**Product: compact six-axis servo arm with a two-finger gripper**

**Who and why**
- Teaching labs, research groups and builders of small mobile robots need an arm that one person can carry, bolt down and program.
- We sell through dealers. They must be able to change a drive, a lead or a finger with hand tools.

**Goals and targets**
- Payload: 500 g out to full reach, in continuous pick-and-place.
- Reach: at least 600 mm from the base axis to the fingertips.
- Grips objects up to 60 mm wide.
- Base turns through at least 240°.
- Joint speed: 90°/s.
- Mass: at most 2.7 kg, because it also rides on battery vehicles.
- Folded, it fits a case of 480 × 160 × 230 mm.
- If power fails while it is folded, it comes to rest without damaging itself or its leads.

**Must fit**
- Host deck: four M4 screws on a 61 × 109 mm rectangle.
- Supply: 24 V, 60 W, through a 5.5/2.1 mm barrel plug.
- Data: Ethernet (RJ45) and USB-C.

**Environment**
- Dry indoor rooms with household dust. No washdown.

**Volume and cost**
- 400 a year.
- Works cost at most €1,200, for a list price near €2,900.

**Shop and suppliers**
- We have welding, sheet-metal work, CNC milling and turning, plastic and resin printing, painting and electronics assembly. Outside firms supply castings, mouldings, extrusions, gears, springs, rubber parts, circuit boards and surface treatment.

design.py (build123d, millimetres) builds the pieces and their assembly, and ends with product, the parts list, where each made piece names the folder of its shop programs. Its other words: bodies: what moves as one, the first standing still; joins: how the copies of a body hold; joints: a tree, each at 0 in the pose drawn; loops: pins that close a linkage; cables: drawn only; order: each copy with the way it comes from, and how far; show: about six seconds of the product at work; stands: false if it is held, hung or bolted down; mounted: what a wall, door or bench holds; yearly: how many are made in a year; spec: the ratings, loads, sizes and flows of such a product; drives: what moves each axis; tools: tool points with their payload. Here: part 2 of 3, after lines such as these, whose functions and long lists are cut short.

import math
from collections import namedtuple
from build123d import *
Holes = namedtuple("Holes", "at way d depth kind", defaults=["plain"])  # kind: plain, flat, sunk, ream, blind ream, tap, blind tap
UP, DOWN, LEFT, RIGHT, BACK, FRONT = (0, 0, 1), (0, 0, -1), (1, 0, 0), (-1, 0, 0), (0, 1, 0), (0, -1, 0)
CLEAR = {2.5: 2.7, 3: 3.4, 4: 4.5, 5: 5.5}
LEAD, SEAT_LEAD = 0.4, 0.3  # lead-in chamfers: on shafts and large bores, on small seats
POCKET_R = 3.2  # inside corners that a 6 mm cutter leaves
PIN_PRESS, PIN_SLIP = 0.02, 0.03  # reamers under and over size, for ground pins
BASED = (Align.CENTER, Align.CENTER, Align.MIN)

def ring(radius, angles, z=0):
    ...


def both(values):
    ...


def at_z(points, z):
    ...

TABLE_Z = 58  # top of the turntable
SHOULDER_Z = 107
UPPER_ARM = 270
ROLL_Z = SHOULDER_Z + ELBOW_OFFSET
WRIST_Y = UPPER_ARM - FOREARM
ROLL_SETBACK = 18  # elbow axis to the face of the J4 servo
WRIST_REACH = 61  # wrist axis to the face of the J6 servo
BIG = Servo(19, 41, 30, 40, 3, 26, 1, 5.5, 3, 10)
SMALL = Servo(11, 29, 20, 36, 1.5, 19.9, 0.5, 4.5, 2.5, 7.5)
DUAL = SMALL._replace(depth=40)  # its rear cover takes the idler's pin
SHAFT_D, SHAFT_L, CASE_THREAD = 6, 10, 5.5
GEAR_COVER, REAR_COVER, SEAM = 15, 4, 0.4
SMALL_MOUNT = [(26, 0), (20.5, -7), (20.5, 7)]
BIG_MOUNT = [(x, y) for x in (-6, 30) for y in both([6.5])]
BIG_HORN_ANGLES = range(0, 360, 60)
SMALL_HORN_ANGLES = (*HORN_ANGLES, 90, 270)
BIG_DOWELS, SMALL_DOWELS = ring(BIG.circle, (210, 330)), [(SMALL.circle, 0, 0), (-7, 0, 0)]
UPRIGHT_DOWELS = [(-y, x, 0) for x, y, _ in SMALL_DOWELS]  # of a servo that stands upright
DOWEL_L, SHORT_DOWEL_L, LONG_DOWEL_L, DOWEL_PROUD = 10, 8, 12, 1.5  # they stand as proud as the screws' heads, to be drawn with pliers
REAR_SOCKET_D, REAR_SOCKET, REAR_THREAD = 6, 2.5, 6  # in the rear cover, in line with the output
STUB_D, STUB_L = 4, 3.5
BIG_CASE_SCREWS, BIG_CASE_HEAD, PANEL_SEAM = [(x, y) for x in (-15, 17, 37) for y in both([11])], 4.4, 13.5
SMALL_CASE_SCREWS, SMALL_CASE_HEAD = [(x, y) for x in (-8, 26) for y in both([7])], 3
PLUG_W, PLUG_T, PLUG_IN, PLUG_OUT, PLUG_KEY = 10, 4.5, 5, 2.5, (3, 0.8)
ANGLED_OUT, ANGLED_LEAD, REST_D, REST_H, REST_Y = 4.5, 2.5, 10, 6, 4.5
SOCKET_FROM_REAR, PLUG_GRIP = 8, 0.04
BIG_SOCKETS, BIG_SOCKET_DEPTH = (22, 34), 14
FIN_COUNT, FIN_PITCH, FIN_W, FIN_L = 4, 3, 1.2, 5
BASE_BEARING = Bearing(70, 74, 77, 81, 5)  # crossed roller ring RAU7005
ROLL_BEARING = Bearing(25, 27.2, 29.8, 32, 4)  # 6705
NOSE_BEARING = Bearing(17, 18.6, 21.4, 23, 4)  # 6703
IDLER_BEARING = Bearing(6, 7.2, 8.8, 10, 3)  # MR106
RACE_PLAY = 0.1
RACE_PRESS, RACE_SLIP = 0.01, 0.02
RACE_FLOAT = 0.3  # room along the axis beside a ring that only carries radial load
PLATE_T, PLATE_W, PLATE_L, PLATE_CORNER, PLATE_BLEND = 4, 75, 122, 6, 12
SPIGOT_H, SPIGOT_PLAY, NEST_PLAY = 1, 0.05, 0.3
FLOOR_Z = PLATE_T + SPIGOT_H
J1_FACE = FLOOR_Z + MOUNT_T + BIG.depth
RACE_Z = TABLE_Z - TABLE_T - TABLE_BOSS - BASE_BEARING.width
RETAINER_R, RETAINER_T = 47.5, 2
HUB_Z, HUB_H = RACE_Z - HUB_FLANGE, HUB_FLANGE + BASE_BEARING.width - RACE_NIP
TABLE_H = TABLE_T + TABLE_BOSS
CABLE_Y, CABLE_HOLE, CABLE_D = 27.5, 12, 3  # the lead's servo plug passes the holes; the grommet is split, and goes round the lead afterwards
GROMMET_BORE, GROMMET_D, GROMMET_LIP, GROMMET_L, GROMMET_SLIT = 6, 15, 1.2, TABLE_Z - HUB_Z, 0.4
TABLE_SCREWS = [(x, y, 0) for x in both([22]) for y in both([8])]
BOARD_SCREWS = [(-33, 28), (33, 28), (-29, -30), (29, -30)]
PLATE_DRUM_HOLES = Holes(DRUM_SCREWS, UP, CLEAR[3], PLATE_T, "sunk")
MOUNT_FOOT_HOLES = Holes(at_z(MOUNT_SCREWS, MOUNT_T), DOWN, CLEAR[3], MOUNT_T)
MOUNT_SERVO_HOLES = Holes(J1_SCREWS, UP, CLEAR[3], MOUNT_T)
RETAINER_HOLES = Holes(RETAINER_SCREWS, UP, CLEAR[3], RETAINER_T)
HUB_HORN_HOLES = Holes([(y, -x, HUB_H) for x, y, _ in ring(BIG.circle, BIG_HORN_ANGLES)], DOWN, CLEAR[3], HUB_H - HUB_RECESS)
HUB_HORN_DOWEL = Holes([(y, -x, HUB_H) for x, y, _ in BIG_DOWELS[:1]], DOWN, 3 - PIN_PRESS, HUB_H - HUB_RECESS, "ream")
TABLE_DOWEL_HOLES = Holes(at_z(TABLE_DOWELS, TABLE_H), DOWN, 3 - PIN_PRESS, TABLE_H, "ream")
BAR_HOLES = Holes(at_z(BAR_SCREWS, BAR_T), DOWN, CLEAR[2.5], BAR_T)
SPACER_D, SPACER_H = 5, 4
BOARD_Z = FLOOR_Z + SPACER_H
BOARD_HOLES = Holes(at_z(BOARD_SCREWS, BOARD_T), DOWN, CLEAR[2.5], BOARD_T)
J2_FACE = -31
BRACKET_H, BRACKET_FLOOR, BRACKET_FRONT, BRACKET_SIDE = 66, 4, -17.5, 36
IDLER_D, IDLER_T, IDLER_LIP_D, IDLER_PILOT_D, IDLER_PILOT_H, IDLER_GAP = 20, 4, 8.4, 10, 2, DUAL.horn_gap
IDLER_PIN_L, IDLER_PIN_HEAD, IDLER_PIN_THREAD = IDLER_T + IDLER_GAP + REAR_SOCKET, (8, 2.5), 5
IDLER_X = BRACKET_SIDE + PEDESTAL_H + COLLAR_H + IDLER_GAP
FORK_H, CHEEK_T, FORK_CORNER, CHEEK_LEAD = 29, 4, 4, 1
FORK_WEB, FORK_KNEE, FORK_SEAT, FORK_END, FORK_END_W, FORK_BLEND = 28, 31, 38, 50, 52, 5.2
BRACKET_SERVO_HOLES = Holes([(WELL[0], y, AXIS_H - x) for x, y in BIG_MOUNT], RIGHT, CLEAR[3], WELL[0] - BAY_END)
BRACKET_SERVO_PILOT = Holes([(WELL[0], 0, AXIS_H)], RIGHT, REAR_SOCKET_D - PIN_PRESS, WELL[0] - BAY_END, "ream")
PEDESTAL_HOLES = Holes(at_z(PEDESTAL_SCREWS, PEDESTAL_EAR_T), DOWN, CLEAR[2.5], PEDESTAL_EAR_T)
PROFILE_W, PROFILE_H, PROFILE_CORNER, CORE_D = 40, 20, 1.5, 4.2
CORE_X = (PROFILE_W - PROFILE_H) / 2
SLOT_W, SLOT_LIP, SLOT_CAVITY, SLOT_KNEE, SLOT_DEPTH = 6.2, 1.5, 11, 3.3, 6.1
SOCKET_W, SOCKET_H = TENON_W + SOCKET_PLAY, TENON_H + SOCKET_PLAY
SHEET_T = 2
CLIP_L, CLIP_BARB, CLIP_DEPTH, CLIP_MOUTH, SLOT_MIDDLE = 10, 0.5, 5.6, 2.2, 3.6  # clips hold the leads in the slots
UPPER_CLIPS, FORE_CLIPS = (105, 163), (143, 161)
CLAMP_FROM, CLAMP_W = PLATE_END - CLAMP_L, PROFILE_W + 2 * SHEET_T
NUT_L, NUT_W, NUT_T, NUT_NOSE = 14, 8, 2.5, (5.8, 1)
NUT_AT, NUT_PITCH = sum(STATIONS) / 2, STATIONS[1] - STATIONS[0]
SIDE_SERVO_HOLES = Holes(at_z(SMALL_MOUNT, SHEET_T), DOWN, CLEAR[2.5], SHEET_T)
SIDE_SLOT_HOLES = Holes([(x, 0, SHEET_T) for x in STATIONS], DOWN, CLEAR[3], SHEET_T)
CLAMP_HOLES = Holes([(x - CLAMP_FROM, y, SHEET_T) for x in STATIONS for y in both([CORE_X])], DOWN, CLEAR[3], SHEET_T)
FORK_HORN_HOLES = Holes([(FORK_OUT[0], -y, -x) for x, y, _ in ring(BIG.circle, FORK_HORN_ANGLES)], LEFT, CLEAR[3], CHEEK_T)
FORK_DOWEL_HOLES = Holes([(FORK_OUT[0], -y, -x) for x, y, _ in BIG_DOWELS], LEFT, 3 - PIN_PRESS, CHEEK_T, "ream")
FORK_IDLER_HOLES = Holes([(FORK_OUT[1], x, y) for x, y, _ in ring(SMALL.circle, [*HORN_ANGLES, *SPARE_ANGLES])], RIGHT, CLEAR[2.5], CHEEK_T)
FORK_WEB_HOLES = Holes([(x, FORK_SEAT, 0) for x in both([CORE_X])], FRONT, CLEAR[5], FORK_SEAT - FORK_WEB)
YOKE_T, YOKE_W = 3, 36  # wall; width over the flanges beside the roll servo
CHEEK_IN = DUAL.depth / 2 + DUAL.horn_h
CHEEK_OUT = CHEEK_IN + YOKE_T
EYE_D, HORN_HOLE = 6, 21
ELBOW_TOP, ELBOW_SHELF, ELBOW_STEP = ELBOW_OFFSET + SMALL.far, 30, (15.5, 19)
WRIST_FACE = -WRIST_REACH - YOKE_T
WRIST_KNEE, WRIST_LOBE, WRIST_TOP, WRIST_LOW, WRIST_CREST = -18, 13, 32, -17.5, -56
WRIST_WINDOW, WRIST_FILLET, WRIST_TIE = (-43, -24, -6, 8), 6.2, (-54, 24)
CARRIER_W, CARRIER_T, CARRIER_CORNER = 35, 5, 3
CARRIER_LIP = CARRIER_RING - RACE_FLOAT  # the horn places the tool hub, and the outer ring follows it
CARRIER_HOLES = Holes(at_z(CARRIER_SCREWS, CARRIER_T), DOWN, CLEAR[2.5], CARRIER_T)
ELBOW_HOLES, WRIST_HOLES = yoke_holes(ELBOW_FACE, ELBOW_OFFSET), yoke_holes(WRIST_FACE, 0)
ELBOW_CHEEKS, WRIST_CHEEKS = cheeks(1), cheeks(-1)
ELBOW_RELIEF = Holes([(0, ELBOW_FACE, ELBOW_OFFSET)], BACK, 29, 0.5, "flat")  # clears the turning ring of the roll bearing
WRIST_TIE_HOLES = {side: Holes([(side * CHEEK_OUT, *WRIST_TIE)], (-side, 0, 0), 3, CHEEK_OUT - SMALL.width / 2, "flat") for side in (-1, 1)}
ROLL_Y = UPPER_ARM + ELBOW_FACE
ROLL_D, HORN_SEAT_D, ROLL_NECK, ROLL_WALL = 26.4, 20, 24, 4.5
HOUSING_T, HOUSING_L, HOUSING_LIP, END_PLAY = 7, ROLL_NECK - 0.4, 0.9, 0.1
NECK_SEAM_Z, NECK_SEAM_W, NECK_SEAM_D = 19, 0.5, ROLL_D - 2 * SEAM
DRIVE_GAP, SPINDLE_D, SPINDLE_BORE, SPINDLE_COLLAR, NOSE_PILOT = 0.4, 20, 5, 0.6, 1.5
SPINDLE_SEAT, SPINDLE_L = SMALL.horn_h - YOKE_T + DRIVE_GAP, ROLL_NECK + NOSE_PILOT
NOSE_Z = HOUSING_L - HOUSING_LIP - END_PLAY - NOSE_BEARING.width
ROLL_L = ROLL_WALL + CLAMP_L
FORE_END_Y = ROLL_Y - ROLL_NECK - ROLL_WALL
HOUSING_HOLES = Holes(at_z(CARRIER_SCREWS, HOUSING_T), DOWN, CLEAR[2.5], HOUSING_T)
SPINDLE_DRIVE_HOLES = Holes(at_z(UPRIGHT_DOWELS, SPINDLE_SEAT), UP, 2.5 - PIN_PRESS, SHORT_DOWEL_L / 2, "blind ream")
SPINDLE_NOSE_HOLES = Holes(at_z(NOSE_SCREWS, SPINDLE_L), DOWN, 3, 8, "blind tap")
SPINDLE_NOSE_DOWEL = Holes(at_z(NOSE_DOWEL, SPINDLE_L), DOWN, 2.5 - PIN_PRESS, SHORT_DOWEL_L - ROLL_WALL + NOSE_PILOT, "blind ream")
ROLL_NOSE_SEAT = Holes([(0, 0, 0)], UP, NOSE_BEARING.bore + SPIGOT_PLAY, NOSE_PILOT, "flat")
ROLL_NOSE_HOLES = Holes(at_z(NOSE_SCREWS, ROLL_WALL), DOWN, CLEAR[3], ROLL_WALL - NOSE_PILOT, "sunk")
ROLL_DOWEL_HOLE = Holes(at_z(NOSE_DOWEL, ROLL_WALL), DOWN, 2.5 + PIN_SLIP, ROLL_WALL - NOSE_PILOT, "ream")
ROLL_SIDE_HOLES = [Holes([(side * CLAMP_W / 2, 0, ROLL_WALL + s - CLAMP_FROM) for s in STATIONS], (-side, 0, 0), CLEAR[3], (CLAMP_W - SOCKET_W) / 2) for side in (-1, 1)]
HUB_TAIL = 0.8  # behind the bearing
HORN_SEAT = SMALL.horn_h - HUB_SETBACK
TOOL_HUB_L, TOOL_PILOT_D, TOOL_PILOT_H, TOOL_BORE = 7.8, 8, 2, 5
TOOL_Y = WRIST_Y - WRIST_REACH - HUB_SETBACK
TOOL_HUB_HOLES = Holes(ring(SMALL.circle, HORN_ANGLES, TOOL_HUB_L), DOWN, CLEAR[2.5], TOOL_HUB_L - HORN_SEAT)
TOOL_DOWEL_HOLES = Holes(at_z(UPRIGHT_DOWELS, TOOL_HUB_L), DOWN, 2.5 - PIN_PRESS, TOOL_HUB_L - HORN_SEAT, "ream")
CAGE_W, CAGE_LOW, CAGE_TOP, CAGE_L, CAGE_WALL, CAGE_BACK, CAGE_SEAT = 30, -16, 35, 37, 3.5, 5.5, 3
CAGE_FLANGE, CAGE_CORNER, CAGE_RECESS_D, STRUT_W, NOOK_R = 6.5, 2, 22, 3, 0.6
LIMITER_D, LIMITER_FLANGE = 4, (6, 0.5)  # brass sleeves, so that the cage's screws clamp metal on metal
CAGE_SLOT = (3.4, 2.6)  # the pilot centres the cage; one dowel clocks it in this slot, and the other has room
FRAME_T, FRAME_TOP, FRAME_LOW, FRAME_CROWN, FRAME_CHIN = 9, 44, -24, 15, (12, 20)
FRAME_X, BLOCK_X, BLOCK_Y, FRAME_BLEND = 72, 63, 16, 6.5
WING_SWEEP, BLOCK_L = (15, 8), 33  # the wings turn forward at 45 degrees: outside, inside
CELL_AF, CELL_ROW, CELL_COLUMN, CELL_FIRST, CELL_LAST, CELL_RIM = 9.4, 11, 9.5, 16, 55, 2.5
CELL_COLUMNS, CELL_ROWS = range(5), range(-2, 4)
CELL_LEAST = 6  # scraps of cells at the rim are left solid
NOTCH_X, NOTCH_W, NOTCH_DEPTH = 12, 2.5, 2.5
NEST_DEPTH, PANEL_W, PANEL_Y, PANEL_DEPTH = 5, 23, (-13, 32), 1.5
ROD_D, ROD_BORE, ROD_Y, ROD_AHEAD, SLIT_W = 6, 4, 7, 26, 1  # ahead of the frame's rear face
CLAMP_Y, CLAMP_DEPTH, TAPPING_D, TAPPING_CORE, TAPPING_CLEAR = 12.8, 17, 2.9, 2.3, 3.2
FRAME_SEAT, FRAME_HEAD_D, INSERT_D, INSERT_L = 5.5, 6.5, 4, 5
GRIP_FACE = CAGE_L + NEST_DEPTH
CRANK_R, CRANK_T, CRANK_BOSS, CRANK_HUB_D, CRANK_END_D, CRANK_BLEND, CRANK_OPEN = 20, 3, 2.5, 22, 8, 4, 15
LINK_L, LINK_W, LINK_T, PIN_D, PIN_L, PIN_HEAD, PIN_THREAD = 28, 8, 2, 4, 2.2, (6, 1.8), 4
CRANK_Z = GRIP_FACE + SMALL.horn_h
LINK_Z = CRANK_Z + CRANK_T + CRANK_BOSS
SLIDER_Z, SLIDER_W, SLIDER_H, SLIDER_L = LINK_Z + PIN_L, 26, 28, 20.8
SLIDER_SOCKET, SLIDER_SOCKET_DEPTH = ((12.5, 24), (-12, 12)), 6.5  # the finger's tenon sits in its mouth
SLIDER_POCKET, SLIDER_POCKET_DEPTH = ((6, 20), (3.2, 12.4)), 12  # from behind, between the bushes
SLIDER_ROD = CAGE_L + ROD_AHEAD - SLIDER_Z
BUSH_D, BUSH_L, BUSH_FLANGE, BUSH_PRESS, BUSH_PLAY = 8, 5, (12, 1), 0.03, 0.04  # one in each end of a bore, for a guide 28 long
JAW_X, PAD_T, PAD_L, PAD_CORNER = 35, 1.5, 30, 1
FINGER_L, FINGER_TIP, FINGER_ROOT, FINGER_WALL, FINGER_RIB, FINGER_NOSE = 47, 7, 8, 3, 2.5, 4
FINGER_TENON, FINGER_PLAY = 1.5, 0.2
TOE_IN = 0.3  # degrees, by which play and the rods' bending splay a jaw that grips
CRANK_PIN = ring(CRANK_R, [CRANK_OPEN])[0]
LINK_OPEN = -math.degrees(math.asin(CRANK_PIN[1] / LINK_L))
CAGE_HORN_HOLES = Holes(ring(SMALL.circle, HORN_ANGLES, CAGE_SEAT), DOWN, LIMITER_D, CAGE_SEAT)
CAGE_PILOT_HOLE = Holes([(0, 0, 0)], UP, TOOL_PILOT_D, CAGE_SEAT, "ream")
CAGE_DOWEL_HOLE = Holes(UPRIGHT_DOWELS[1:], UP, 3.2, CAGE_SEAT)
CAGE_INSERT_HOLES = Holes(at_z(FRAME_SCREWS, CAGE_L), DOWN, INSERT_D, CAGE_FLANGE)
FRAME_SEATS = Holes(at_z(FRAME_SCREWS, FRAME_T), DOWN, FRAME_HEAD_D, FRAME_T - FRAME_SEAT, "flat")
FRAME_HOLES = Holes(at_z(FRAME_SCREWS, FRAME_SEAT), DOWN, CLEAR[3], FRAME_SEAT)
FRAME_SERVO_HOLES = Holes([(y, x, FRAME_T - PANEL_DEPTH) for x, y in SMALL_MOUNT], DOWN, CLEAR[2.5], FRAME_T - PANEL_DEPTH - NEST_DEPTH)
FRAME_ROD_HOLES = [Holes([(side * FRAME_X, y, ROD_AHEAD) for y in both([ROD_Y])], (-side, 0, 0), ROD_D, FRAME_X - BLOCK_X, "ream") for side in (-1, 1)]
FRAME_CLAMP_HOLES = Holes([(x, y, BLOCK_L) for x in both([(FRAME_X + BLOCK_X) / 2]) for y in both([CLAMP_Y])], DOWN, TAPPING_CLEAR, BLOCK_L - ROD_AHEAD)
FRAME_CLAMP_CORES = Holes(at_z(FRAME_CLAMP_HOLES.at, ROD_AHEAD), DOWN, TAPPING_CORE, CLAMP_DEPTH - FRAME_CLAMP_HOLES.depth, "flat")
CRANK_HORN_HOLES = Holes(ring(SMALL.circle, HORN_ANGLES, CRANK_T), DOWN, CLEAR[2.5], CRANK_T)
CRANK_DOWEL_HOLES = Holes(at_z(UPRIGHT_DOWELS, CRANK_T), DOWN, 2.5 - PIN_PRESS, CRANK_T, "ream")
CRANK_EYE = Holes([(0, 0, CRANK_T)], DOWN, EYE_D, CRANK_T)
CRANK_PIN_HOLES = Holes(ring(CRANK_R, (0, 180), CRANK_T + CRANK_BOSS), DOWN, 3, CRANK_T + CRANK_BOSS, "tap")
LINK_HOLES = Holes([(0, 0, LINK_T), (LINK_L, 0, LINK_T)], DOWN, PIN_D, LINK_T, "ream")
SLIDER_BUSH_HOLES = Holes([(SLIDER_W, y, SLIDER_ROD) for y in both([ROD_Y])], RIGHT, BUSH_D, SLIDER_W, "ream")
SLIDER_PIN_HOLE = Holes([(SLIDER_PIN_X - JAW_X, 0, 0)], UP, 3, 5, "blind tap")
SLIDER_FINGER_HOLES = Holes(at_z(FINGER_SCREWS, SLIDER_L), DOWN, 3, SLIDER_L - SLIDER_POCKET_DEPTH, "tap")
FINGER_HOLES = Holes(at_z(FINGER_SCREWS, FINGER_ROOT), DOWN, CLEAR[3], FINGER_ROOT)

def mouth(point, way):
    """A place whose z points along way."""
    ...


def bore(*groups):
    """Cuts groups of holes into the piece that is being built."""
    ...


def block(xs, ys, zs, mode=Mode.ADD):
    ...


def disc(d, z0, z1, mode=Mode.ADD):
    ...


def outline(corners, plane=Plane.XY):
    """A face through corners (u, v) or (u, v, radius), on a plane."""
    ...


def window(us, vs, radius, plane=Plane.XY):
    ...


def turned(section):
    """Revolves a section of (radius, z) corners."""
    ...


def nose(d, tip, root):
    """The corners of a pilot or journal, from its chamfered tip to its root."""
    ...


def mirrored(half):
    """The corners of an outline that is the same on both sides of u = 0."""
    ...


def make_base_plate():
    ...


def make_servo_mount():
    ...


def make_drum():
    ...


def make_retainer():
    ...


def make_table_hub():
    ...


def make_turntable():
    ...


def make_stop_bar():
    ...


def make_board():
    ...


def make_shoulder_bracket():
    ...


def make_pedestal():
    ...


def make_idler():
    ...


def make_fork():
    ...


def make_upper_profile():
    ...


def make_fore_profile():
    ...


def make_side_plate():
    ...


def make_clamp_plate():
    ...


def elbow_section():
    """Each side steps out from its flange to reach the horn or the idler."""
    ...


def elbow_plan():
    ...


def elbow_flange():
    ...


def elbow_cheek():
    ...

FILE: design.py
def make_elbow_bracket():
    with BuildPart() as bracket:
        extrude(elbow_section(), YOKE_W, both=True)
        extrude(elbow_cheek(), CHEEK_OUT, both=True, mode=Mode.INTERSECT)
        with BuildPart():
            extrude(Pos(0, 0, ELBOW_STEP[0]) * elbow_plan(), ELBOW_TOP - ELBOW_STEP[0], dir=UP)
            extrude(elbow_flange(), YOKE_W, both=True, mode=Mode.INTERSECT)
            block(both([YOKE_W / 2 - YOKE_T]), (-ROLL_SETBACK, YOKE_W), (0, ELBOW_TOP), Mode.SUBTRACT)
        bore(*ELBOW_HOLES, ELBOW_RELIEF, *[holes for cheek in ELBOW_CHEEKS for holes in cheek[1:]])
    return bracket.part


def wrist_plan():
    """The sides splay from the front to the cheeks."""
    splay = math.atan2(CHEEK_OUT - YOKE_W / 2, WRIST_KNEE - WRIST_FACE)
    inner = YOKE_W / 2 + YOKE_T * (math.tan(splay) - 1 / math.cos(splay))
    outside = [(YOKE_W / 2, WRIST_FACE, YOKE_T), (CHEEK_OUT, WRIST_KNEE, WRIST_FILLET), (CHEEK_OUT, WRIST_LOBE)]
    inside = [(CHEEK_IN, WRIST_LOBE), (CHEEK_IN, WRIST_KNEE + YOKE_T * math.tan(splay / 2), WRIST_FILLET), (inner, -WRIST_REACH, WRIST_FILLET)]
    return outline(mirrored(outside + inside))


def wrist_side():
    neck = WRIST_KNEE - YOKE_T
    cheek = outline([(0, -WRIST_LOBE), (0, WRIST_LOBE), (neck, WRIST_LOBE, WRIST_FILLET), (WRIST_CREST, WRIST_TOP), (WRIST_FACE, WRIST_TOP),
                     (WRIST_FACE, WRIST_LOW), (WRIST_CREST, WRIST_LOW), (neck, -WRIST_LOBE, WRIST_FILLET)])
    with BuildSketch(Plane.YZ) as sketch:
        add(cheek)
        Circle(WRIST_LOBE)
    return sketch.sketch


def wrist_window():
    return window(WRIST_WINDOW[:2], WRIST_WINDOW[2:], POCKET_R, Plane.YZ)


def make_wrist_bracket():
    with BuildPart() as bracket:
        extrude(wrist_plan(), WRIST_TOP, both=True)
        extrude(wrist_side(), YOKE_W, both=True, mode=Mode.INTERSECT)
        extrude(wrist_window(), YOKE_W, both=True, mode=Mode.SUBTRACT)
        bore(*WRIST_HOLES, *WRIST_TIE_HOLES.values(), *[holes for cheek in WRIST_CHEEKS for holes in cheek[1:]])
    return bracket.part


ROLL_SEAT_D, NOSE_SEAT_D = ROLL_BEARING.d + RACE_SLIP, NOSE_BEARING.d + RACE_SLIP


def carrier_outline():
    return window(both([CARRIER_W / 2]), both([CARRIER_W / 2]), CARRIER_CORNER)


def make_carrier():
    with BuildPart() as carrier:
        extrude(carrier_outline(), CARRIER_T, dir=UP)
        disc(ROLL_BEARING.outer, 0, CARRIER_T, Mode.SUBTRACT)
        disc(ROLL_SEAT_D, CARRIER_LIP, CARRIER_T, Mode.SUBTRACT)
        with Locations((0, 0, CARRIER_T - SEAT_LEAD)):
            Cone(ROLL_SEAT_D / 2, ROLL_SEAT_D / 2 + SEAT_LEAD, SEAT_LEAD, align=BASED, mode=Mode.SUBTRACT)
        bore(CARRIER_HOLES)
    return carrier.part


def seat(d, mouth_z, floor_z):
    """The corners of a bore, from its chamfered mouth to its floor."""
    return [(d / 2 + SEAT_LEAD, mouth_z), (d / 2, mouth_z + SEAT_LEAD), (d / 2, floor_z)]


COLLAR_END, LIP_Z = ROLL_BEARING.width + SPINDLE_COLLAR, HOUSING_L - HOUSING_LIP
HOUSING_INSIDE = [*seat(ROLL_SEAT_D, 0, ROLL_BEARING.width + RACE_FLOAT), (ELBOW_RELIEF.d / 2, ROLL_BEARING.width + RACE_FLOAT), (ELBOW_RELIEF.d / 2, COLLAR_END + DRIVE_GAP),
                  *seat(NOSE_SEAT_D, COLLAR_END + DRIVE_GAP, LIP_Z), (NOSE_BEARING.outer / 2, LIP_Z), (NOSE_BEARING.outer / 2, HOUSING_L)]


def make_roll_housing():
    seam = [(ROLL_D / 2, NECK_SEAM_Z), (NECK_SEAM_D / 2, NECK_SEAM_Z), (NECK_SEAM_D / 2, NECK_SEAM_Z + NECK_SEAM_W), (ROLL_D / 2, NECK_SEAM_Z + NECK_SEAM_W)]
    with BuildPart() as housing:
        turned([*reversed(HOUSING_INSIDE), (CARRIER_W, 0), (CARRIER_W, HOUSING_T), (ROLL_D / 2, HOUSING_T), *seam, (ROLL_D / 2, HOUSING_L)])
        extrude(carrier_outline(), HOUSING_L, dir=UP, mode=Mode.INTERSECT)
        bore(HOUSING_HOLES)
    return housing.part


SPINDLE_SOCKET = seat(HORN_SEAT_D, 0, SPINDLE_SEAT)
SPINDLE_TAIL = [*nose(ROLL_BEARING.bore + RACE_PRESS, 0, ROLL_BEARING.width), (ROLL_D / 2, ROLL_BEARING.width), (ROLL_D / 2, COLLAR_END)]
SPINDLE_NOSE = [*nose(NOSE_BEARING.bore + RACE_PRESS, SPINDLE_L, NOSE_Z), (NOSE_BEARING.inner / 2, NOSE_Z), (NOSE_BEARING.inner / 2, NOSE_Z - SPINDLE_COLLAR),
                (SPINDLE_D / 2, NOSE_Z - SPINDLE_COLLAR), (SPINDLE_D / 2, COLLAR_END)]


def make_roll_spindle():
    with BuildPart() as spindle:
        turned([(SPINDLE_BORE / 2, SPINDLE_SEAT), *reversed(SPINDLE_SOCKET), *SPINDLE_TAIL, *reversed(SPINDLE_NOSE), (SPINDLE_BORE / 2, SPINDLE_L)])
        bore(SPINDLE_DRIVE_HOLES, SPINDLE_NOSE_HOLES, SPINDLE_NOSE_DOWEL)
    return spindle.part


def make_roll_hub():
    with BuildPart() as hub:
        block(both([CLAMP_W / 2]), both([PROFILE_H / 2 + SHEET_T]), (0, ROLL_WALL))
        block(both([CLAMP_W / 2]), both([PROFILE_H / 2]), (ROLL_WALL, ROLL_L))
        block(both([SOCKET_W / 2]), both([PROFILE_H]), (ROLL_WALL, ROLL_L), Mode.SUBTRACT)
        chamfer([e for e in hub.edges().group_by(Axis.Z)[-1] if abs(abs(e.center().X) - SOCKET_W / 2) < 0.01], SEAT_LEAD)
        bore(ROLL_NOSE_SEAT, ROLL_NOSE_HOLES, ROLL_DOWEL_HOLE, *ROLL_SIDE_HOLES)
    return hub.part


HORN_SOCKET = seat(HORN_SEAT_D, 0, HORN_SEAT)
JOURNAL = [*nose(ROLL_BEARING.bore + RACE_PRESS, 0, HUB_TAIL + ROLL_BEARING.width), (ROLL_D / 2, HUB_TAIL + ROLL_BEARING.width)]
TOOL_PILOT_R = (TOOL_PILOT_D - SPIGOT_PLAY) / 2
TOOL_NOSE = [(TOOL_PILOT_R - LEAD, TOOL_HUB_L + TOOL_PILOT_H), (TOOL_PILOT_R, TOOL_HUB_L + TOOL_PILOT_H - LEAD), (TOOL_PILOT_R, TOOL_HUB_L), (ROLL_D / 2, TOOL_HUB_L)]


def make_tool_hub():
    with BuildPart() as hub:
        turned([(TOOL_BORE / 2, HORN_SEAT), *reversed(HORN_SOCKET), *JOURNAL, *reversed(TOOL_NOSE), (TOOL_BORE / 2, TOOL_HUB_L + TOOL_PILOT_H)])
        bore(TOOL_HUB_HOLES, TOOL_DOWEL_HOLES)
    return hub.part


# ---------------------------------------------------------------- gripper
def truss(us, vs, diagonals, plane):
    """The openings that a window leaves between its diagonal struts."""
    w, h = us[1] - us[0], vs[1] - vs[0]
    with BuildSketch(plane) as sketch:
        with Locations((sum(us) / 2, sum(vs) / 2)):
            Rectangle(w, h)
            for sign in diagonals:
                Rectangle(2 * (w + h), STRUT_W, rotation=sign * math.degrees(math.atan2(h, w)), mode=Mode.SUBTRACT)
        fillet(sketch.vertices(), NOOK_R)
    return sketch.sketch


CAGE_INSIDE = both([CAGE_W / 2 - CAGE_WALL]), (CAGE_LOW + CAGE_WALL, CAGE_TOP - CAGE_WALL)
TRUSS_SPAN = (CAGE_BACK, CAGE_L - CAGE_FLANGE - 1)


def cage_trusses():
    """Crossed struts above and below, one strut in each side."""
    return truss(CAGE_INSIDE[0], TRUSS_SPAN, (-1, 1), Plane.XZ), truss(CAGE_INSIDE[1], TRUSS_SPAN, (-1,), Plane.YZ)


def make_cage():
    half, chin = CAGE_W / 2, FRAME_CHIN[0]
    with BuildPart() as cage:
        block(both([half]), (CAGE_LOW, CAGE_TOP), (0, CAGE_L))
        extrude(outline(mirrored([(chin, FRAME_LOW, 3), (half, FRAME_LOW + half - chin), (half, FRAME_TOP, 3)]), Plane.XY.offset(CAGE_L)), CAGE_FLANGE, dir=DOWN)
        extrude(window(*CAGE_INSIDE, CAGE_CORNER, Plane.XY.offset(CAGE_BACK)), CAGE_L, dir=UP, mode=Mode.SUBTRACT)
        disc(CAGE_RECESS_D, CAGE_SEAT, CAGE_BACK, Mode.SUBTRACT)
        for openings in cage_trusses():
            extrude(openings, FRAME_TOP, both=True, mode=Mode.SUBTRACT)
        with BuildSketch():
            with Locations(UPRIGHT_DOWELS[0]):
                SlotOverall(*CAGE_SLOT, rotation=90)
        extrude(amount=CAGE_SEAT, mode=Mode.SUBTRACT)
        bore(CAGE_PILOT_HOLE, CAGE_DOWEL_HOLE, CAGE_HORN_HOLES, CAGE_INSERT_HOLES)
    return cage.part


def wing_field():
    """The part of a wing that the cells fill."""
    slope = (FRAME_TOP - BLOCK_Y) / (BLOCK_X - FRAME_CROWN)
    top = lambda x: FRAME_TOP - slope * (x - FRAME_CROWN) - CELL_RIM * math.hypot(1, slope)
    return outline([(CELL_FIRST, CELL_RIM - BLOCK_Y), (CELL_LAST, CELL_RIM - BLOCK_Y), (CELL_LAST, top(CELL_LAST)), (CELL_FIRST, top(CELL_FIRST))])


def honeycomb():
    """The cells of both wings, cut off along the rim."""
    field = wing_field()
    with BuildSketch() as cores:
        with Locations([(CELL_FIRST + i * CELL_COLUMN, (j + (i + 1) % 2 / 2) * CELL_ROW) for i in CELL_COLUMNS for j in CELL_ROWS]):
            RegularPolygon(CELL_AF / 2, 6, major_radius=False)
        add(field, mode=Mode.INTERSECT)
    with BuildSketch() as cells:
        add([core for core in cores.faces() if core.area > CELL_LEAST])
        mirror(about=Plane.YZ)
    return cells.sketch


def frame_front():
    return outline(mirrored([(FRAME_CHIN[0], FRAME_LOW, 3), (FRAME_CHIN[1], -BLOCK_Y, FRAME_BLEND), (FRAME_X, -BLOCK_Y), (FRAME_X, BLOCK_Y),
                             (BLOCK_X, BLOCK_Y, FRAME_BLEND), (FRAME_CROWN, FRAME_TOP, 3)]))


def frame_plan():
    sweep, inner = WING_SWEEP
    return outline(mirrored([(FRAME_X - sweep, 0, 8), (FRAME_X, sweep, 4), (FRAME_X, BLOCK_L), (BLOCK_X, BLOCK_L),
                             (BLOCK_X, FRAME_T + inner, FRAME_BLEND), (BLOCK_X - inner, FRAME_T, FRAME_BLEND)]), Plane.XZ)


def frame_nest():
    return window(both([SMALL.width / 2 + NEST_PLAY]), (-SMALL.near - NEST_PLAY, SMALL.far + NEST_PLAY), SMALL.corner + NEST_PLAY)


def frame_panel():
    return window(both([PANEL_W / 2]), PANEL_Y, 3, Plane.XY.offset(FRAME_T))


def make_frame():
    with BuildPart() as frame:
        extrude(frame_front(), BLOCK_L, dir=UP)
        extrude(frame_plan(), FRAME_TOP, both=True, mode=Mode.INTERSECT)
        extrude(honeycomb(), BLOCK_L, dir=UP, mode=Mode.SUBTRACT)
        extrude(frame_nest(), NEST_DEPTH, dir=UP, mode=Mode.SUBTRACT)
        extrude(frame_panel(), PANEL_DEPTH, dir=DOWN, mode=Mode.SUBTRACT)
        disc(HORN_HOLE, 0, FRAME_T, Mode.SUBTRACT)
        for side in (-1, 1):
            block((side * NOTCH_X - NOTCH_W / 2, side * NOTCH_X + NOTCH_W / 2), (FRAME_TOP - NOTCH_DEPTH, FRAME_TOP), (0, FRAME_T), Mode.SUBTRACT)
            # A slit runs out from each rod; a screw across it draws the eye shut
            block(both([FRAME_X]), (side * ROD_Y, side * FRAME_TOP), (ROD_AHEAD - SLIT_W / 2, ROD_AHEAD + SLIT_W / 2), Mode.SUBTRACT)
        bore(FRAME_HOLES, FRAME_SEATS, FRAME_SERVO_HOLES, *FRAME_ROD_HOLES, FRAME_CLAMP_HOLES, FRAME_CLAMP_CORES)
    return frame.part

def crank_outline():
    with BuildSketch() as sketch:
        SlotCenterToCenter(2 * CRANK_R, CRANK_END_D)
        Circle(CRANK_HUB_D / 2)
        fillet([v for v in sketch.vertices() if abs(v.X) < CRANK_HUB_D / 2 - 0.1], CRANK_BLEND)
    return sketch.sketch


def make_crank():
    with BuildPart() as crank:
        extrude(crank_outline(), CRANK_T)
        with Locations(*ring(CRANK_R, (0, 180), CRANK_T)):
            Cylinder(CRANK_END_D / 2 - 0.5, CRANK_BOSS, align=BASED)
        bore(CRANK_HORN_HOLES, CRANK_DOWEL_HOLES, CRANK_EYE, CRANK_PIN_HOLES)
    return crank.part


def make_link():
    with BuildPart() as link:
        with BuildSketch():
            with Locations((LINK_L / 2, 0)):
                SlotCenterToCenter(LINK_L, LINK_W)
        extrude(amount=LINK_T)
        bore(LINK_HOLES)
    return link.part


def slider_socket(play=0):
    return window(*[(low + play, high - play) for low, high in SLIDER_SOCKET], POCKET_R)


def slider_pockets():
    return [window(SLIDER_POCKET[0], [side * y for y in SLIDER_POCKET[1]], POCKET_R) for side in (-1, 1)]


def make_slider():
    with BuildPart() as slider:
        block((0, SLIDER_W), both([SLIDER_H / 2]), (0, SLIDER_L))
        extrude(Pos(0, 0, SLIDER_L) * slider_socket(), SLIDER_SOCKET_DEPTH, dir=DOWN, mode=Mode.SUBTRACT)
        for pocket in slider_pockets():
            extrude(pocket, SLIDER_POCKET_DEPTH, dir=UP, mode=Mode.SUBTRACT)
        bore(SLIDER_BUSH_HOLES, SLIDER_PIN_HOLE, SLIDER_FINGER_HOLES)
    return slider.part


def make_finger():
    half, heel = SLIDER_H / 2, FINGER_L * math.tan(math.radians(TOE_IN))
    plan = [(heel, 0), (SLIDER_W, 0), (SLIDER_W, 3), (FINGER_TIP, FINGER_L, FINGER_NOSE), (0, FINGER_L)]
    with BuildPart() as finger:
        extrude(outline(plan, Plane.XZ), half, both=True)
        extrude(slider_socket(FINGER_PLAY), FINGER_TENON, dir=DOWN)
        for side in (-1, 1):
            block((FINGER_WALL, SLIDER_W), (side * FINGER_RIB / 2, side * (half - FINGER_RIB)), (FINGER_ROOT, FINGER_L), Mode.SUBTRACT)
        bore(FINGER_HOLES)
    return finger.part


def make_pad():
    with BuildPart() as pad:
        extrude(window((0, PAD_L), both([SLIDER_H / 2]), PAD_CORNER), PAD_T, dir=UP)
    return pad.part


# ---------------------------------------------------------------- bought units
def sockets(servo):
    """The places of a servo's two bus sockets; z points out of the case."""
    if servo is BIG:
        return [Plane((x, -servo.width / 2, -BIG_SOCKET_DEPTH), x_dir=LEFT, z_dir=FRONT).location for x in BIG_SOCKETS]
    return [Plane((0, side * servo.width / 2, SOCKET_FROM_REAR - servo.depth), x_dir=(-side, 0, 0), z_dir=(0, side, 0)).location for side in (-1, 1)]


def case_holes(servo):
    front = Holes(at_z(SMALL_MOUNT, 0), DOWN, servo.screw, CASE_THREAD, "tap")
    rear = Holes(at_z(BIG_MOUNT if servo is BIG else SMALL_MOUNT, -servo.depth), UP, servo.screw, CASE_THREAD, "tap")
    idler = Holes([(0, 0, REAR_SOCKET - servo.depth)], UP, 4, REAR_THREAD, "tap")
    return [rear] if servo is BIG else [front, rear, idler] if servo is DUAL else [front]


def horn_holes(servo):
    return Holes(ring(servo.circle, BIG_HORN_ANGLES if servo is BIG else SMALL_HORN_ANGLES, servo.horn_h), DOWN, servo.screw, servo.horn_h - servo.horn_gap, "tap")


def make_head_recess(head):
    """The air round a sunk screw of a servo's case, and in its socket."""
    with BuildPart() as recess:
        disc(head + 2 * SEAM, 0, head / 3)
        disc(head, SEAM / 2, head / 3, Mode.SUBTRACT)
        with BuildSketch():
            RegularPolygon(head / 5, 6, major_radius=False)
        extrude(amount=head / 3)
    return recess.part


def make_plug(width=PLUG_W):
    with BuildPart() as plug:
        block(both([width / 2]), both([PLUG_T / 2]), (-PLUG_IN, PLUG_OUT))
        block(both([PLUG_KEY[0] / 2]), (0, PLUG_T / 2 + PLUG_KEY[1]), (-PLUG_IN, PLUG_OUT))
    return plug.part


def make_angled_plug():
    """Its lead leaves toward -x."""
    plug = make_plug()
    with BuildPart() as angled:
        add(plug)
        block(both([PLUG_W / 2]), both([PLUG_T / 2]), (0, ANGLED_OUT))
    return angled.part


def make_case(servo):
    """Gear cover, middle with the motor, encoder and driver, and rear cover."""
    xs, ys, plug = (-servo.near, servo.far), both([servo.width / 2]), make_plug(PLUG_W - PLUG_GRIP)
    screws, face, way, head = (BIG_CASE_SCREWS, 0, DOWN, BIG_CASE_HEAD) if servo is BIG else (SMALL_CASE_SCREWS, -servo.depth, UP, SMALL_CASE_HEAD)
    recess = make_head_recess(head)
    with BuildPart() as case:
        extrude(window(xs, ys, servo.corner), servo.depth, dir=DOWN)
        chamfer(case.faces().filter_by(Axis.Z).edges(), 0.5)
        for z in (-GEAR_COVER - 5 * (servo is BIG), REAR_COVER - servo.depth):
            plane = Plane.XY.offset(z)
            inner = window((xs[0] + SEAM, xs[1] - SEAM), both([ys[1] - SEAM]), servo.corner - SEAM, plane)
            extrude(window(xs, ys, servo.corner, plane) - inner, SEAM, dir=UP, mode=Mode.SUBTRACT)
        for k in range(FIN_COUNT):
            z = REAR_COVER - servo.depth + (k + 0.7) * FIN_PITCH
            for side in (-1, 1):
                block((servo.far - FIN_L, servo.far), (side * (ys[1] - 1.2), side * ys[1]), (z, z + FIN_W), Mode.SUBTRACT)
        disc(SHAFT_D + RACE_PLAY, -SHAFT_L - RACE_PLAY, 0, Mode.SUBTRACT)
        if servo is SMALL:
            disc(STUB_D, -servo.depth - STUB_L, -servo.depth)
        else:
            disc(REAR_SOCKET_D + PIN_SLIP * (servo is BIG), -servo.depth, REAR_SOCKET - servo.depth, Mode.SUBTRACT)
        if servo is BIG:
            block((PANEL_SEAM, PANEL_SEAM + SEAM), ys, (-SEAM, 0), Mode.SUBTRACT)
        add([mouth(p, way) * recess for p in at_z(screws, face)], mode=Mode.SUBTRACT)
        add([place * plug for place in sockets(servo)], mode=Mode.SUBTRACT)
        bore(*case_holes(servo))
    return case.part


def make_output(servo):
    """The splined shaft with its horn and centre screw."""
    with BuildPart() as output:
        turned([(0, servo.horn_h), *nose(servo.horn_d, servo.horn_h, servo.horn_gap), (0, servo.horn_gap)])
        disc(SHAFT_D, -SHAFT_L, servo.horn_gap)
        disc(7, servo.horn_h - 2, servo.horn_h, Mode.SUBTRACT)
        disc(5.5, servo.horn_h - 2, servo.horn_h - 0.3)
        with BuildSketch(Plane.XY.offset(servo.horn_h)):
            RegularPolygon(1, 6, major_radius=False)
        extrude(amount=-1.6, mode=Mode.SUBTRACT)
        threads = horn_holes(servo)
        bore(threads, threads._replace(at=at_z(BIG_DOWELS if servo is BIG else SMALL_DOWELS, servo.horn_h), d=servo.screw + PIN_SLIP, kind="ream"))
    return output.part


def make_tube(bore_d, d, length):
    with BuildPart() as tube:
        disc(d, 0, length)
        disc(bore_d, 0, length, Mode.SUBTRACT)
    return tube.part


def make_inner_ring(bearing):
    return make_tube(bearing.bore, bearing.inner, bearing.width)


def make_outer_ring(bearing):
    """With the rolling elements and their shields."""
    with BuildPart() as outer:
        disc(bearing.d, 0, bearing.width)
        disc(bearing.outer - 0.4, 0, 0.3, Mode.SUBTRACT)
        disc(bearing.outer - 0.4, bearing.width - 0.3, bearing.width, Mode.SUBTRACT)
        disc(bearing.inner + RACE_PLAY, 0, bearing.width, Mode.SUBTRACT)
    return outer.part


NUT_HOLES = Holes([(x, 0, NUT_NOSE[1]) for x in both([NUT_PITCH / 2])], DOWN, 3, NUT_T + NUT_NOSE[1], "tap")


def make_slot_nut():
    with BuildPart() as nut:
        block(both([NUT_L / 2]), both([NUT_W / 2]), (-NUT_T, 0))
        block(both([NUT_L / 2]), both([NUT_NOSE[0] / 2]), (0, NUT_NOSE[1]))
        bore(NUT_HOLES)
    return nut.part


HEADS = {"ISO4762": {2.5: (4.5, 2.5, 2), 3: (5.5, 3, 2.5)}, "ISO7380": {2.5: (4.7, 1.4, 1.5), 3: (5.7, 1.65, 2), 4: (7.6, 2.2, 2.5), 5: (9.5, 2.75, 3)}, "ISO10642": {3: (6.72, 1.86, 2)}}


def make_screw(norm, d, length):
    head, high, key = HEADS[norm][d]
    r, tip = head / 2, [(0, -length), (0.38 * d, -length), (d / 2, 0.12 * d - length)]
    heads = {"ISO4762": [(d / 2, 0), (r, 0), (r, 0.9 * high), (0.9 * r, high), (0, high)],
             "ISO7380": [(d / 2, 0), (r, 0), (r, 0.15 * high), (0.9 * r, 0.4 * high), (0.4 * r, high), (0, high)],
             "ISO10642": [(d / 2, -high), (r, 0), (0, 0)]}
    with BuildPart() as screw:
        turned(tip + heads[norm])
        with BuildSketch(Plane.XY.offset(heads[norm][-1][1])):
            RegularPolygon(key / 2, 6, major_radius=False)
        extrude(amount=-0.55 * high, mode=Mode.SUBTRACT)
    return screw.part


def make_tapping_screw(length):
    r, point = TAPPING_D / 2, 0.8 * TAPPING_D
    with BuildPart() as screw:
        turned([(0, -length), (0.2 * r, -length), (r, point - length), (r, 0), (1.9 * r, 0), (1.9 * r, 1.4), (1.25 * r, 2.4), (0, 2.4)])
        for turn in (0, 90):
            with Locations(Location((0, 0, 2.4), turn)):
                Box(TAPPING_D, 0.6, 3, mode=Mode.SUBTRACT)
    return screw.part


def make_shoulder_screw(d, length, head, thread, thread_l):
    r = (d - RACE_SLIP) / 2
    with BuildPart() as screw:
        turned([(0, -length - thread_l), (thread / 2, -length - thread_l), (thread / 2, -length), (r, -length), (r, 0), (head[0] / 2, 0), (head[0] / 2, head[1]), (0, head[1])])
        with BuildSketch(Plane.XY.offset(head[1])):
            RegularPolygon(d / 4, 6, major_radius=False)
        extrude(amount=-0.7 * head[1], mode=Mode.SUBTRACT)
    return screw.part


def make_pin(d, length, lead):
    with BuildPart() as pin:
        turned([(0, 0), (d / 2 - lead, 0), (d / 2, lead), (d / 2, length - lead), (d / 2 - lead, length), (0, length)])
    return pin.part


def make_rod():
    with BuildPart() as rod:
        turned([(ROD_BORE / 2, 0), *nose(ROD_D, 0, FRAME_X)[:2], *reversed(nose(ROD_D, 2 * FRAME_X, FRAME_X)[:2]), (ROD_BORE / 2, 2 * FRAME_X)])
    return rod.part


def make_bush():
    inside, (flange, thick) = (ROD_D + BUSH_PLAY) / 2, BUSH_FLANGE
    with BuildPart() as bush:
        turned([(inside, BUSH_L), *nose(BUSH_D + BUSH_PRESS, BUSH_L, 0), (flange / 2, 0), (flange / 2, -thick), (inside, -thick)])
    return bush.part


def make_limiter():
    with BuildPart() as limiter:
        disc(LIMITER_D, -CAGE_SEAT, 0)
        disc(LIMITER_FLANGE[0], 0, LIMITER_FLANGE[1])
        disc(CLEAR[2.5], -CAGE_SEAT, LIMITER_FLANGE[1], Mode.SUBTRACT)
    return limiter.part


def make_rest():
    with BuildPart() as rest:
        turned([(0, 0), (REST_D / 2, 0), (0.42 * REST_D, -REST_H), (0, -REST_H)])
    return rest.part


def make_insert():
    with BuildPart() as insert:
        disc(INSERT_D, -INSERT_L, 0)
        disc(3, -INSERT_L, 0, Mode.SUBTRACT)
    return insert.part


def make_grommet():
    with BuildPart() as grommet:
        turned([(GROMMET_BORE / 2, -GROMMET_L), (CABLE_HOLE / 2 - LEAD, -GROMMET_L), (CABLE_HOLE / 2, LEAD - GROMMET_L), (CABLE_HOLE / 2, 0), (GROMMET_D / 2, 0), (GROMMET_D / 2, GROMMET_LIP, 0.6), (GROMMET_BORE / 2, GROMMET_LIP, 0.6)])
        block(both([GROMMET_SLIT / 2]), (-GROMMET_D, 0), (-GROMMET_L, GROMMET_LIP), Mode.SUBTRACT)
    return grommet.part


def make_clip():
    """It closes round a lead, and its barbs catch under the slot's lips."""
    half = SLOT_W / 2
    section = outline(mirrored([(half, 0), (half, -SLOT_LIP), (half + CLIP_BARB, -SLOT_LIP), (half - LEAD, -CLIP_DEPTH)]), Plane.YZ)
    with BuildPart() as clip:
        extrude(section, CLIP_L / 2, both=True)
        bore(Holes([(CLIP_L / 2, 0, -SLOT_MIDDLE)], RIGHT, CABLE_D, CLIP_L))
        block(both([CLIP_L]), both([CLIP_MOUTH / 2]), (-CLIP_DEPTH, -SLOT_MIDDLE), Mode.SUBTRACT)
    return clip.part


# ---------------------------------------------------------------- places
def frame_at(origin, x, z):
    return Plane(origin, x_dir=x, z_dir=z).location


def forward(y):
    """On the roll axis: z forward, y up."""
    return frame_at((0, y, ROLL_Z), LEFT, FRONT)


def driven(place, holes, sunk=0):
    """The places of the screws that go into a group of holes."""
    return [place * mouth(Vector(p) + sunk * Vector(holes.way), -Vector(holes.way)) for p in holes.at]


def pinned(place, holes, proud):
    """The places of the pins that stand out of a group of holes."""
    return [place * mouth(Vector(p) - proud * Vector(holes.way), holes.way) for p in holes.at]


def point(place, *local):
    return [round(v, 3) for v in (place * Pos(*local)).position]


J1 = frame_at((0, 0, J1_FACE), FRONT, UP)
J2 = frame_at((J2_FACE, 0, SHOULDER_Z), DOWN, RIGHT)
J3 = frame_at((DUAL.depth / 2, UPPER_ARM, SHOULDER_Z), FRONT, LEFT)
J4 = frame_at((0, UPPER_ARM - ROLL_SETBACK, ROLL_Z), UP, FRONT)
J5 = frame_at((-DUAL.depth / 2, WRIST_Y, ROLL_Z), BACK, RIGHT)
J6 = frame_at((0, WRIST_Y - WRIST_REACH, ROLL_Z), UP, FRONT)
HAND = forward(TOOL_Y - TOOL_HUB_L)
J7 = HAND * Pos(0, 0, GRIP_FACE) * Rot(Z=90)
DRUM, HUB, TABLE, TABLE_TOP = Pos(0, 0, PLATE_T), Pos(0, 0, HUB_Z), Pos(0, 0, TABLE_Z - TABLE_H), Pos(0, 0, TABLE_Z)
RETAINER, BOARD, MOUNT = Pos(0, 0, RACE_Z - RETAINER_T), Pos(0, 0, BOARD_Z), Pos(0, 0, FLOOR_Z)
FORK, ELBOW, WRIST = Pos(0, 0, SHOULDER_Z), Pos(0, UPPER_ARM, SHOULDER_Z), Pos(0, WRIST_Y, ROLL_Z)
PEDESTAL = frame_at((BRACKET_SIDE, 0, SHOULDER_Z), DOWN, LEFT)
IDLERS = [PEDESTAL * Pos(0, 0, IDLER_X - BRACKET_SIDE), *[j * Pos(0, 0, -DUAL.depth - DUAL.horn_gap) * Rot(X=180) for j in (J3, J5)]]
SPINDLE, ROLL_HUB, TOOL_HUB = forward(ROLL_Y), forward(ROLL_Y - ROLL_NECK), forward(TOOL_Y)
ROLL_RINGS, NOSE_RING = [SPINDLE, TOOL_HUB * Pos(0, 0, HUB_TAIL)], SPINDLE * Pos(0, 0, NOSE_Z)
CARRIER = forward(WRIST_Y + WRIST_FACE)
# The three clamped ends of the profiles: x runs along the link, z is up
ENDS = [frame_at((0, UPPER_ARM, SHOULDER_Z), FRONT, UP), frame_at((0, FORE_END_Y + CLAMP_FROM, ROLL_Z), FRONT, UP), frame_at((0, WRIST_Y, ROLL_Z), BACK, UP)]
FLATS = [end * Rot(X=turn) * Pos(0, 0, PROFILE_H / 2) for end in ENDS for turn in (0, 180)]
SIDES = [end * Rot(X=turn) * Pos(0, 0, PROFILE_W / 2) for end in ENDS for turn in (90, -90)]
SIDE_PLATES = SIDES[:2] + SIDES[4:]
CLAMPS = [flat * Pos(CLAMP_FROM, 0, 0) for flat in FLATS]
NUTS = [face * Pos(NUT_AT, y, -SLOT_LIP) for k in (0, 2, 4) for faces, ys in ((SIDES, [0]), (FLATS, both([CORE_X]))) for face in faces[k:k + 2] for y in ys]
CLIPS = [frame_at((-PROFILE_W / 2, y, SHOULDER_Z), BACK, RIGHT) for y in UPPER_CLIPS] + [frame_at((CORE_X, y, ROLL_Z - PROFILE_H / 2), BACK, DOWN) for y in FORE_CLIPS]
FRAME = HAND * Pos(0, 0, CAGE_L)
CRANK = HAND * Pos(0, 0, CRANK_Z) * Rot(Z=CRANK_OPEN)
JAWS = [HAND * Rot(Z=turn) for turn in (0, 180)]
LINKS = [jaw * Pos(*CRANK_PIN[:2], LINK_Z + (PIN_L - LINK_T) / 2) * Rot(Z=LINK_OPEN) for jaw in JAWS]
SLIDERS = [jaw * Pos(JAW_X, 0, SLIDER_Z) for jaw in JAWS]
BUSHES = [s * mouth((x, y, SLIDER_ROD), way) for s in SLIDERS for x, way in ((0, LEFT), (SLIDER_W, RIGHT)) for y in both([ROD_Y])]
FINGERS = [slider * Pos(0, 0, SLIDER_L) for slider in SLIDERS]
PADS = [finger * Pos(0, 0, FINGER_L) * Rot(Y=-TOE_IN) * frame_at((0, 0, -PAD_L), UP, RIGHT) for finger in FINGERS]
PLUGS = [J1 * sockets(BIG)[0], *[J2 * s for s in sockets(BIG)], J3 * sockets(DUAL)[0],
         *[j * s for j, servo in ((J4, SMALL), (J5, DUAL), (J6, SMALL)) for s in sockets(servo)], J7 * sockets(SMALL)[1]]
ANGLED_PLUG = J3 * sockets(DUAL)[1]
DOWELS = pinned(TABLE, TABLE_DOWEL_HOLES, (DOWEL_L - TABLE_H) / 2) + pinned(FORK, FORK_DOWEL_HOLES, DOWEL_L - 2 * CHEEK_T)
HORN_DOWELS = [*pinned(ELBOW, ELBOW_CHEEKS[0].others, DOWEL_PROUD), *pinned(WRIST, WRIST_CHEEKS[0].others, DOWEL_PROUD), *pinned(CRANK, CRANK_DOWEL_HOLES, DOWEL_PROUD),
               *[place for holes in (SPINDLE_DRIVE_HOLES, SPINDLE_NOSE_DOWEL) for place in pinned(SPINDLE, holes, SHORT_DOWEL_L - holes.depth)]]

if __name__ == "__main__":
    big_case, big_output, dual_case, small_case, small_output = make_case(BIG), make_output(BIG), make_case(DUAL), make_case(SMALL), make_output(SMALL)
    idler, side_plate, clamp_plate, link, slider = make_idler(), make_side_plate(), make_clamp_plate(), make_link(), make_slider()
    bush, finger, pad, nut, plug, insert, clip = make_bush(), make_finger(), make_pad(), make_slot_nut(), make_plug(), make_insert(), make_clip()
    roll_inner, roll_outer, idler_inner, idler_outer = [make(b) for b in (ROLL_BEARING, IDLER_BEARING) for make in (make_inner_ring, make_outer_ring)]
    spacer, limiter, rod = make_tube(CLEAR[2.5], SPACER_D, SPACER_H), make_limiter(), make_rod()
    dowel, horn_dowel, tool_dowel = make_pin(3, DOWEL_L, 0.3), make_pin(2.5, SHORT_DOWEL_L, 0.25), make_pin(2.5, LONG_DOWEL_L, 0.25)
    sunk_3x10, cap_3x10, tapping = make_screw("ISO10642", 3, 10), make_screw("ISO4762", 3, 10), make_tapping_screw(16)
    cap_25x6, cap_25x8, cap_25x10 = [make_screw("ISO4762", 2.5, length) for length in (6, 8, 10)]
    button_25x6, button_25x14 = [make_screw("ISO7380", 2.5, length) for length in (6, 14)]
    button_3x5, button_3x6, button_3x8, button_3x14 = [make_screw("ISO7380", 3, length) for length in (5, 6, 8, 14)]
    button_4x14, button_5x20 = make_screw("ISO7380", 4, 14), make_screw("ISO7380", 5, 20)
    link_pin, idler_pin = make_shoulder_screw(PIN_D, PIN_L, PIN_HEAD, 3, PIN_THREAD), make_shoulder_screw(IDLER_BEARING.bore, IDLER_PIN_L, IDLER_PIN_HEAD, 4, IDLER_PIN_THREAD)
    assembly = Compound(children=[
        Pos(0, 0, 0) * make_base_plate(),  # Base plate-1
        MOUNT * make_servo_mount(),  # Servo mount-1
        DRUM * make_drum(),  # Drum-1
        RETAINER * make_retainer(),  # Bearing retainer-1
        HUB * make_table_hub(),  # Turntable hub-1
        TABLE * make_turntable(),  # Turntable-1
        TABLE_TOP * make_stop_bar(),  # Stop bar-1
        BOARD * make_board(),  # Controller board-1
        TABLE_TOP * make_shoulder_bracket(),  # Shoulder bracket-1
        PEDESTAL * make_pedestal(),  # Idler pedestal-1
        *[place * idler for place in IDLERS],  # Idler
        FORK * make_fork(),  # Shoulder fork-1
        Pos(0, FORK_SEAT, SHOULDER_Z) * make_upper_profile(),  # Upper arm profile-1
        Pos(0, WRIST_Y + SMALL.far, ROLL_Z) * make_fore_profile(),  # Forearm profile-1
        *[place * side_plate for place in SIDE_PLATES],  # Side plate
        *[place * clamp_plate for place in CLAMPS],  # Clamp plate
        ELBOW * make_elbow_bracket(),  # Elbow bracket-1
        WRIST * make_wrist_bracket(),  # Wrist bracket-1
        SPINDLE * make_roll_housing(),  # Roll housing-1
        SPINDLE * make_roll_spindle(),  # Roll spindle-1
        ROLL_HUB * make_roll_hub(),  # Forearm hub-1
        CARRIER * make_carrier(),  # Bearing carrier-1
        TOOL_HUB * make_tool_hub(),  # Tool hub-1
        HAND * make_cage(),  # Gripper cage-1
        FRAME * make_frame(),  # Honeycomb frame-1
        CRANK * make_crank(),  # Crank-1
        *[place * link for place in LINKS],  # Link
        *[place * slider for place in SLIDERS],  # Slider
        *[place * finger for place in FINGERS],  # Finger
        *[place * pad for place in PADS],  # Finger pad
        *[place * big_case for place in (J1, J2)],  # Large servo
        *[place * big_output for place in (J1, J2)],  # Large servo horn
        *[place * dual_case for place in (J3, J5)],  # Pitch servo
        *[place * small_output for place in (J3, J5)],  # Pitch servo horn
        *[place * small_case for place in (J4, J6, J7)],  # Small servo
        *[place * small_output for place in (J4, J6, J7 * Rot(Z=CRANK_OPEN))],  # Small servo horn
        Pos(0, 0, RACE_Z) * make_inner_ring(BASE_BEARING),  # Base bearing inner ring-1
        Pos(0, 0, RACE_Z) * make_outer_ring(BASE_BEARING),  # Base bearing outer ring-1
        *[place * roll_inner for place in ROLL_RINGS],  # Roll bearing inner ring
        *[place * roll_outer for place in ROLL_RINGS],  # Roll bearing outer ring
        NOSE_RING * make_inner_ring(NOSE_BEARING),  # Nose bearing inner ring-1
        NOSE_RING * make_outer_ring(NOSE_BEARING),  # Nose bearing outer ring-1
        *[place * idler_inner for place in IDLERS],  # Idler bearing inner ring
        *[place * idler_outer for place in IDLERS],  # Idler bearing outer ring
        *[place * bush for place in BUSHES],  # Slider bush
        *[place * Pos(0, 0, IDLER_T) * idler_pin for place in IDLERS],  # Idler pin
        *[place * dowel for place in DOWELS],  # Dowel
        pinned(HUB, HUB_HORN_DOWEL, DOWEL_PROUD)[0] * make_pin(3, SHORT_DOWEL_L, 0.3),  # Base horn dowel-1
        pinned(TABLE_TOP, BRACKET_SERVO_PILOT, LONG_DOWEL_L - BRACKET_SERVO_PILOT.depth - REAR_SOCKET + LEAD)[0] * make_pin(REAR_SOCKET_D, LONG_DOWEL_L, 0.6),  # Servo pilot-1
        *[place * horn_dowel for place in HORN_DOWELS],  # Horn dowel
        *[place * tool_dowel for place in pinned(TOOL_HUB, TOOL_DOWEL_HOLES, TOOL_PILOT_H)],  # Tool dowel
        *[FRAME * mouth(p, LEFT) * rod for p in FRAME_ROD_HOLES[0].at],  # Guide rod
        *[Pos(x, y, FLOOR_Z) * spacer for x, y in BOARD_SCREWS],  # Spacer
        Pos(0, CABLE_Y, TABLE_Z) * make_grommet(),  # Grommet-1
        *[place * plug for place in PLUGS],  # Bus plug
        ANGLED_PLUG * make_angled_plug(),  # Angled plug-1
        ELBOW * Pos(0, REST_Y, -DUAL.width / 2) * make_rest(),  # Elbow rest-1
        *[place * clip for place in CLIPS],  # Cable clip
        *[place * nut for place in NUTS],  # Slot nut
        *[place * insert for place in driven(HAND, CAGE_INSERT_HOLES)],  # Insert
        *[place * limiter for place in driven(HAND, CAGE_HORN_HOLES)],  # Limiter
        *[place * sunk_3x10 for place in driven(Pos(), PLATE_DRUM_HOLES)],  # Drum screw
        *[place * button_3x5 for place in driven(MOUNT, MOUNT_SERVO_HOLES) + driven(MOUNT, MOUNT_FOOT_HOLES)],  # Base servo screw
        *[place * button_3x6 for place in driven(HUB, HUB_HORN_HOLES)],  # Base horn screw
        *[place * cap_25x10 for place in driven(BOARD, BOARD_HOLES)],  # Board screw
        *[place * button_3x6 for place in driven(RETAINER, RETAINER_HOLES)],  # Retainer screw
        *[place * button_4x14 for place in driven(TABLE_TOP, Holes(at_z(TABLE_SCREWS, BRACKET_FLOOR), DOWN, 4, 0))],  # Turntable screw
        *[place * cap_25x8 for place in driven(TABLE_TOP, BAR_HOLES)],  # Stop bar screw
        *[place * button_3x8 for place in driven(TABLE_TOP, BRACKET_SERVO_HOLES) + driven(FORK, FORK_HORN_HOLES)],  # Shoulder screw
        *[place * cap_25x6 for place in driven(PEDESTAL, PEDESTAL_HOLES)],  # Pedestal screw
        *[place * cap_25x8 for place in driven(FORK, FORK_IDLER_HOLES)[:4]],  # Idler screw
        *[place * button_5x20 for place in driven(FORK, FORK_WEB_HOLES._replace(at=[(x, FORK_WEB, z) for x, _, z in FORK_WEB_HOLES.at], way=BACK))],  # Profile screw
        *[place * button_3x6 for side in SIDES for place in driven(side, SIDE_SLOT_HOLES)],  # Side screw
        *[place * button_3x6 for clamp in CLAMPS for place in driven(clamp, CLAMP_HOLES)],  # Clamp screw
        *[place * button_25x6 for at, holes in [*[(s, SIDE_SERVO_HOLES) for s in SIDE_PLATES], (ELBOW, ELBOW_HOLES[1]), (WRIST, WRIST_HOLES[1]), (FRAME, FRAME_SERVO_HOLES)] for place in driven(at, holes)],  # Servo screw
        *[place * button_25x6 for at, holes in [*[(ELBOW, c.screws) for c in ELBOW_CHEEKS], *[(WRIST, c.screws) for c in WRIST_CHEEKS], (CRANK, CRANK_HORN_HOLES)] for place in driven(at, holes)],  # Horn screw
        *[place * cap_25x10 for place in driven(SPINDLE, HOUSING_HOLES)],  # Housing screw
        *[place * cap_25x8 for place in driven(CARRIER, CARRIER_HOLES)],  # Carrier screw

        *[place * sunk_3x10 for place in driven(ROLL_HUB, ROLL_NOSE_HOLES)],  # Hub screw
        *[place * button_25x14 for place in driven(HAND, CAGE_HORN_HOLES, -LIMITER_FLANGE[1])],  # Cage screw
        *[place * cap_3x10 for place in driven(FRAME, FRAME_HOLES)],  # Frame screw
        *[place * button_3x14 for f in FINGERS for place in driven(f, FINGER_HOLES)],  # Finger screw
        *[place * tapping for place in driven(FRAME, FRAME_CLAMP_HOLES)],  # Rod clamp screw
        *[place * link_pin for place in driven(CRANK, CRANK_PIN_HOLES, -PIN_L) + [driven(s, SLIDER_PIN_HOLE, -PIN_L)[0] for s in SLIDERS]],  # Link pin
    ])


# ---------------------------------------------------------------- product
def copies(name, first, last=None):
    return [f"{name}-{n}" for n in range(first, (last or first) + 1)]
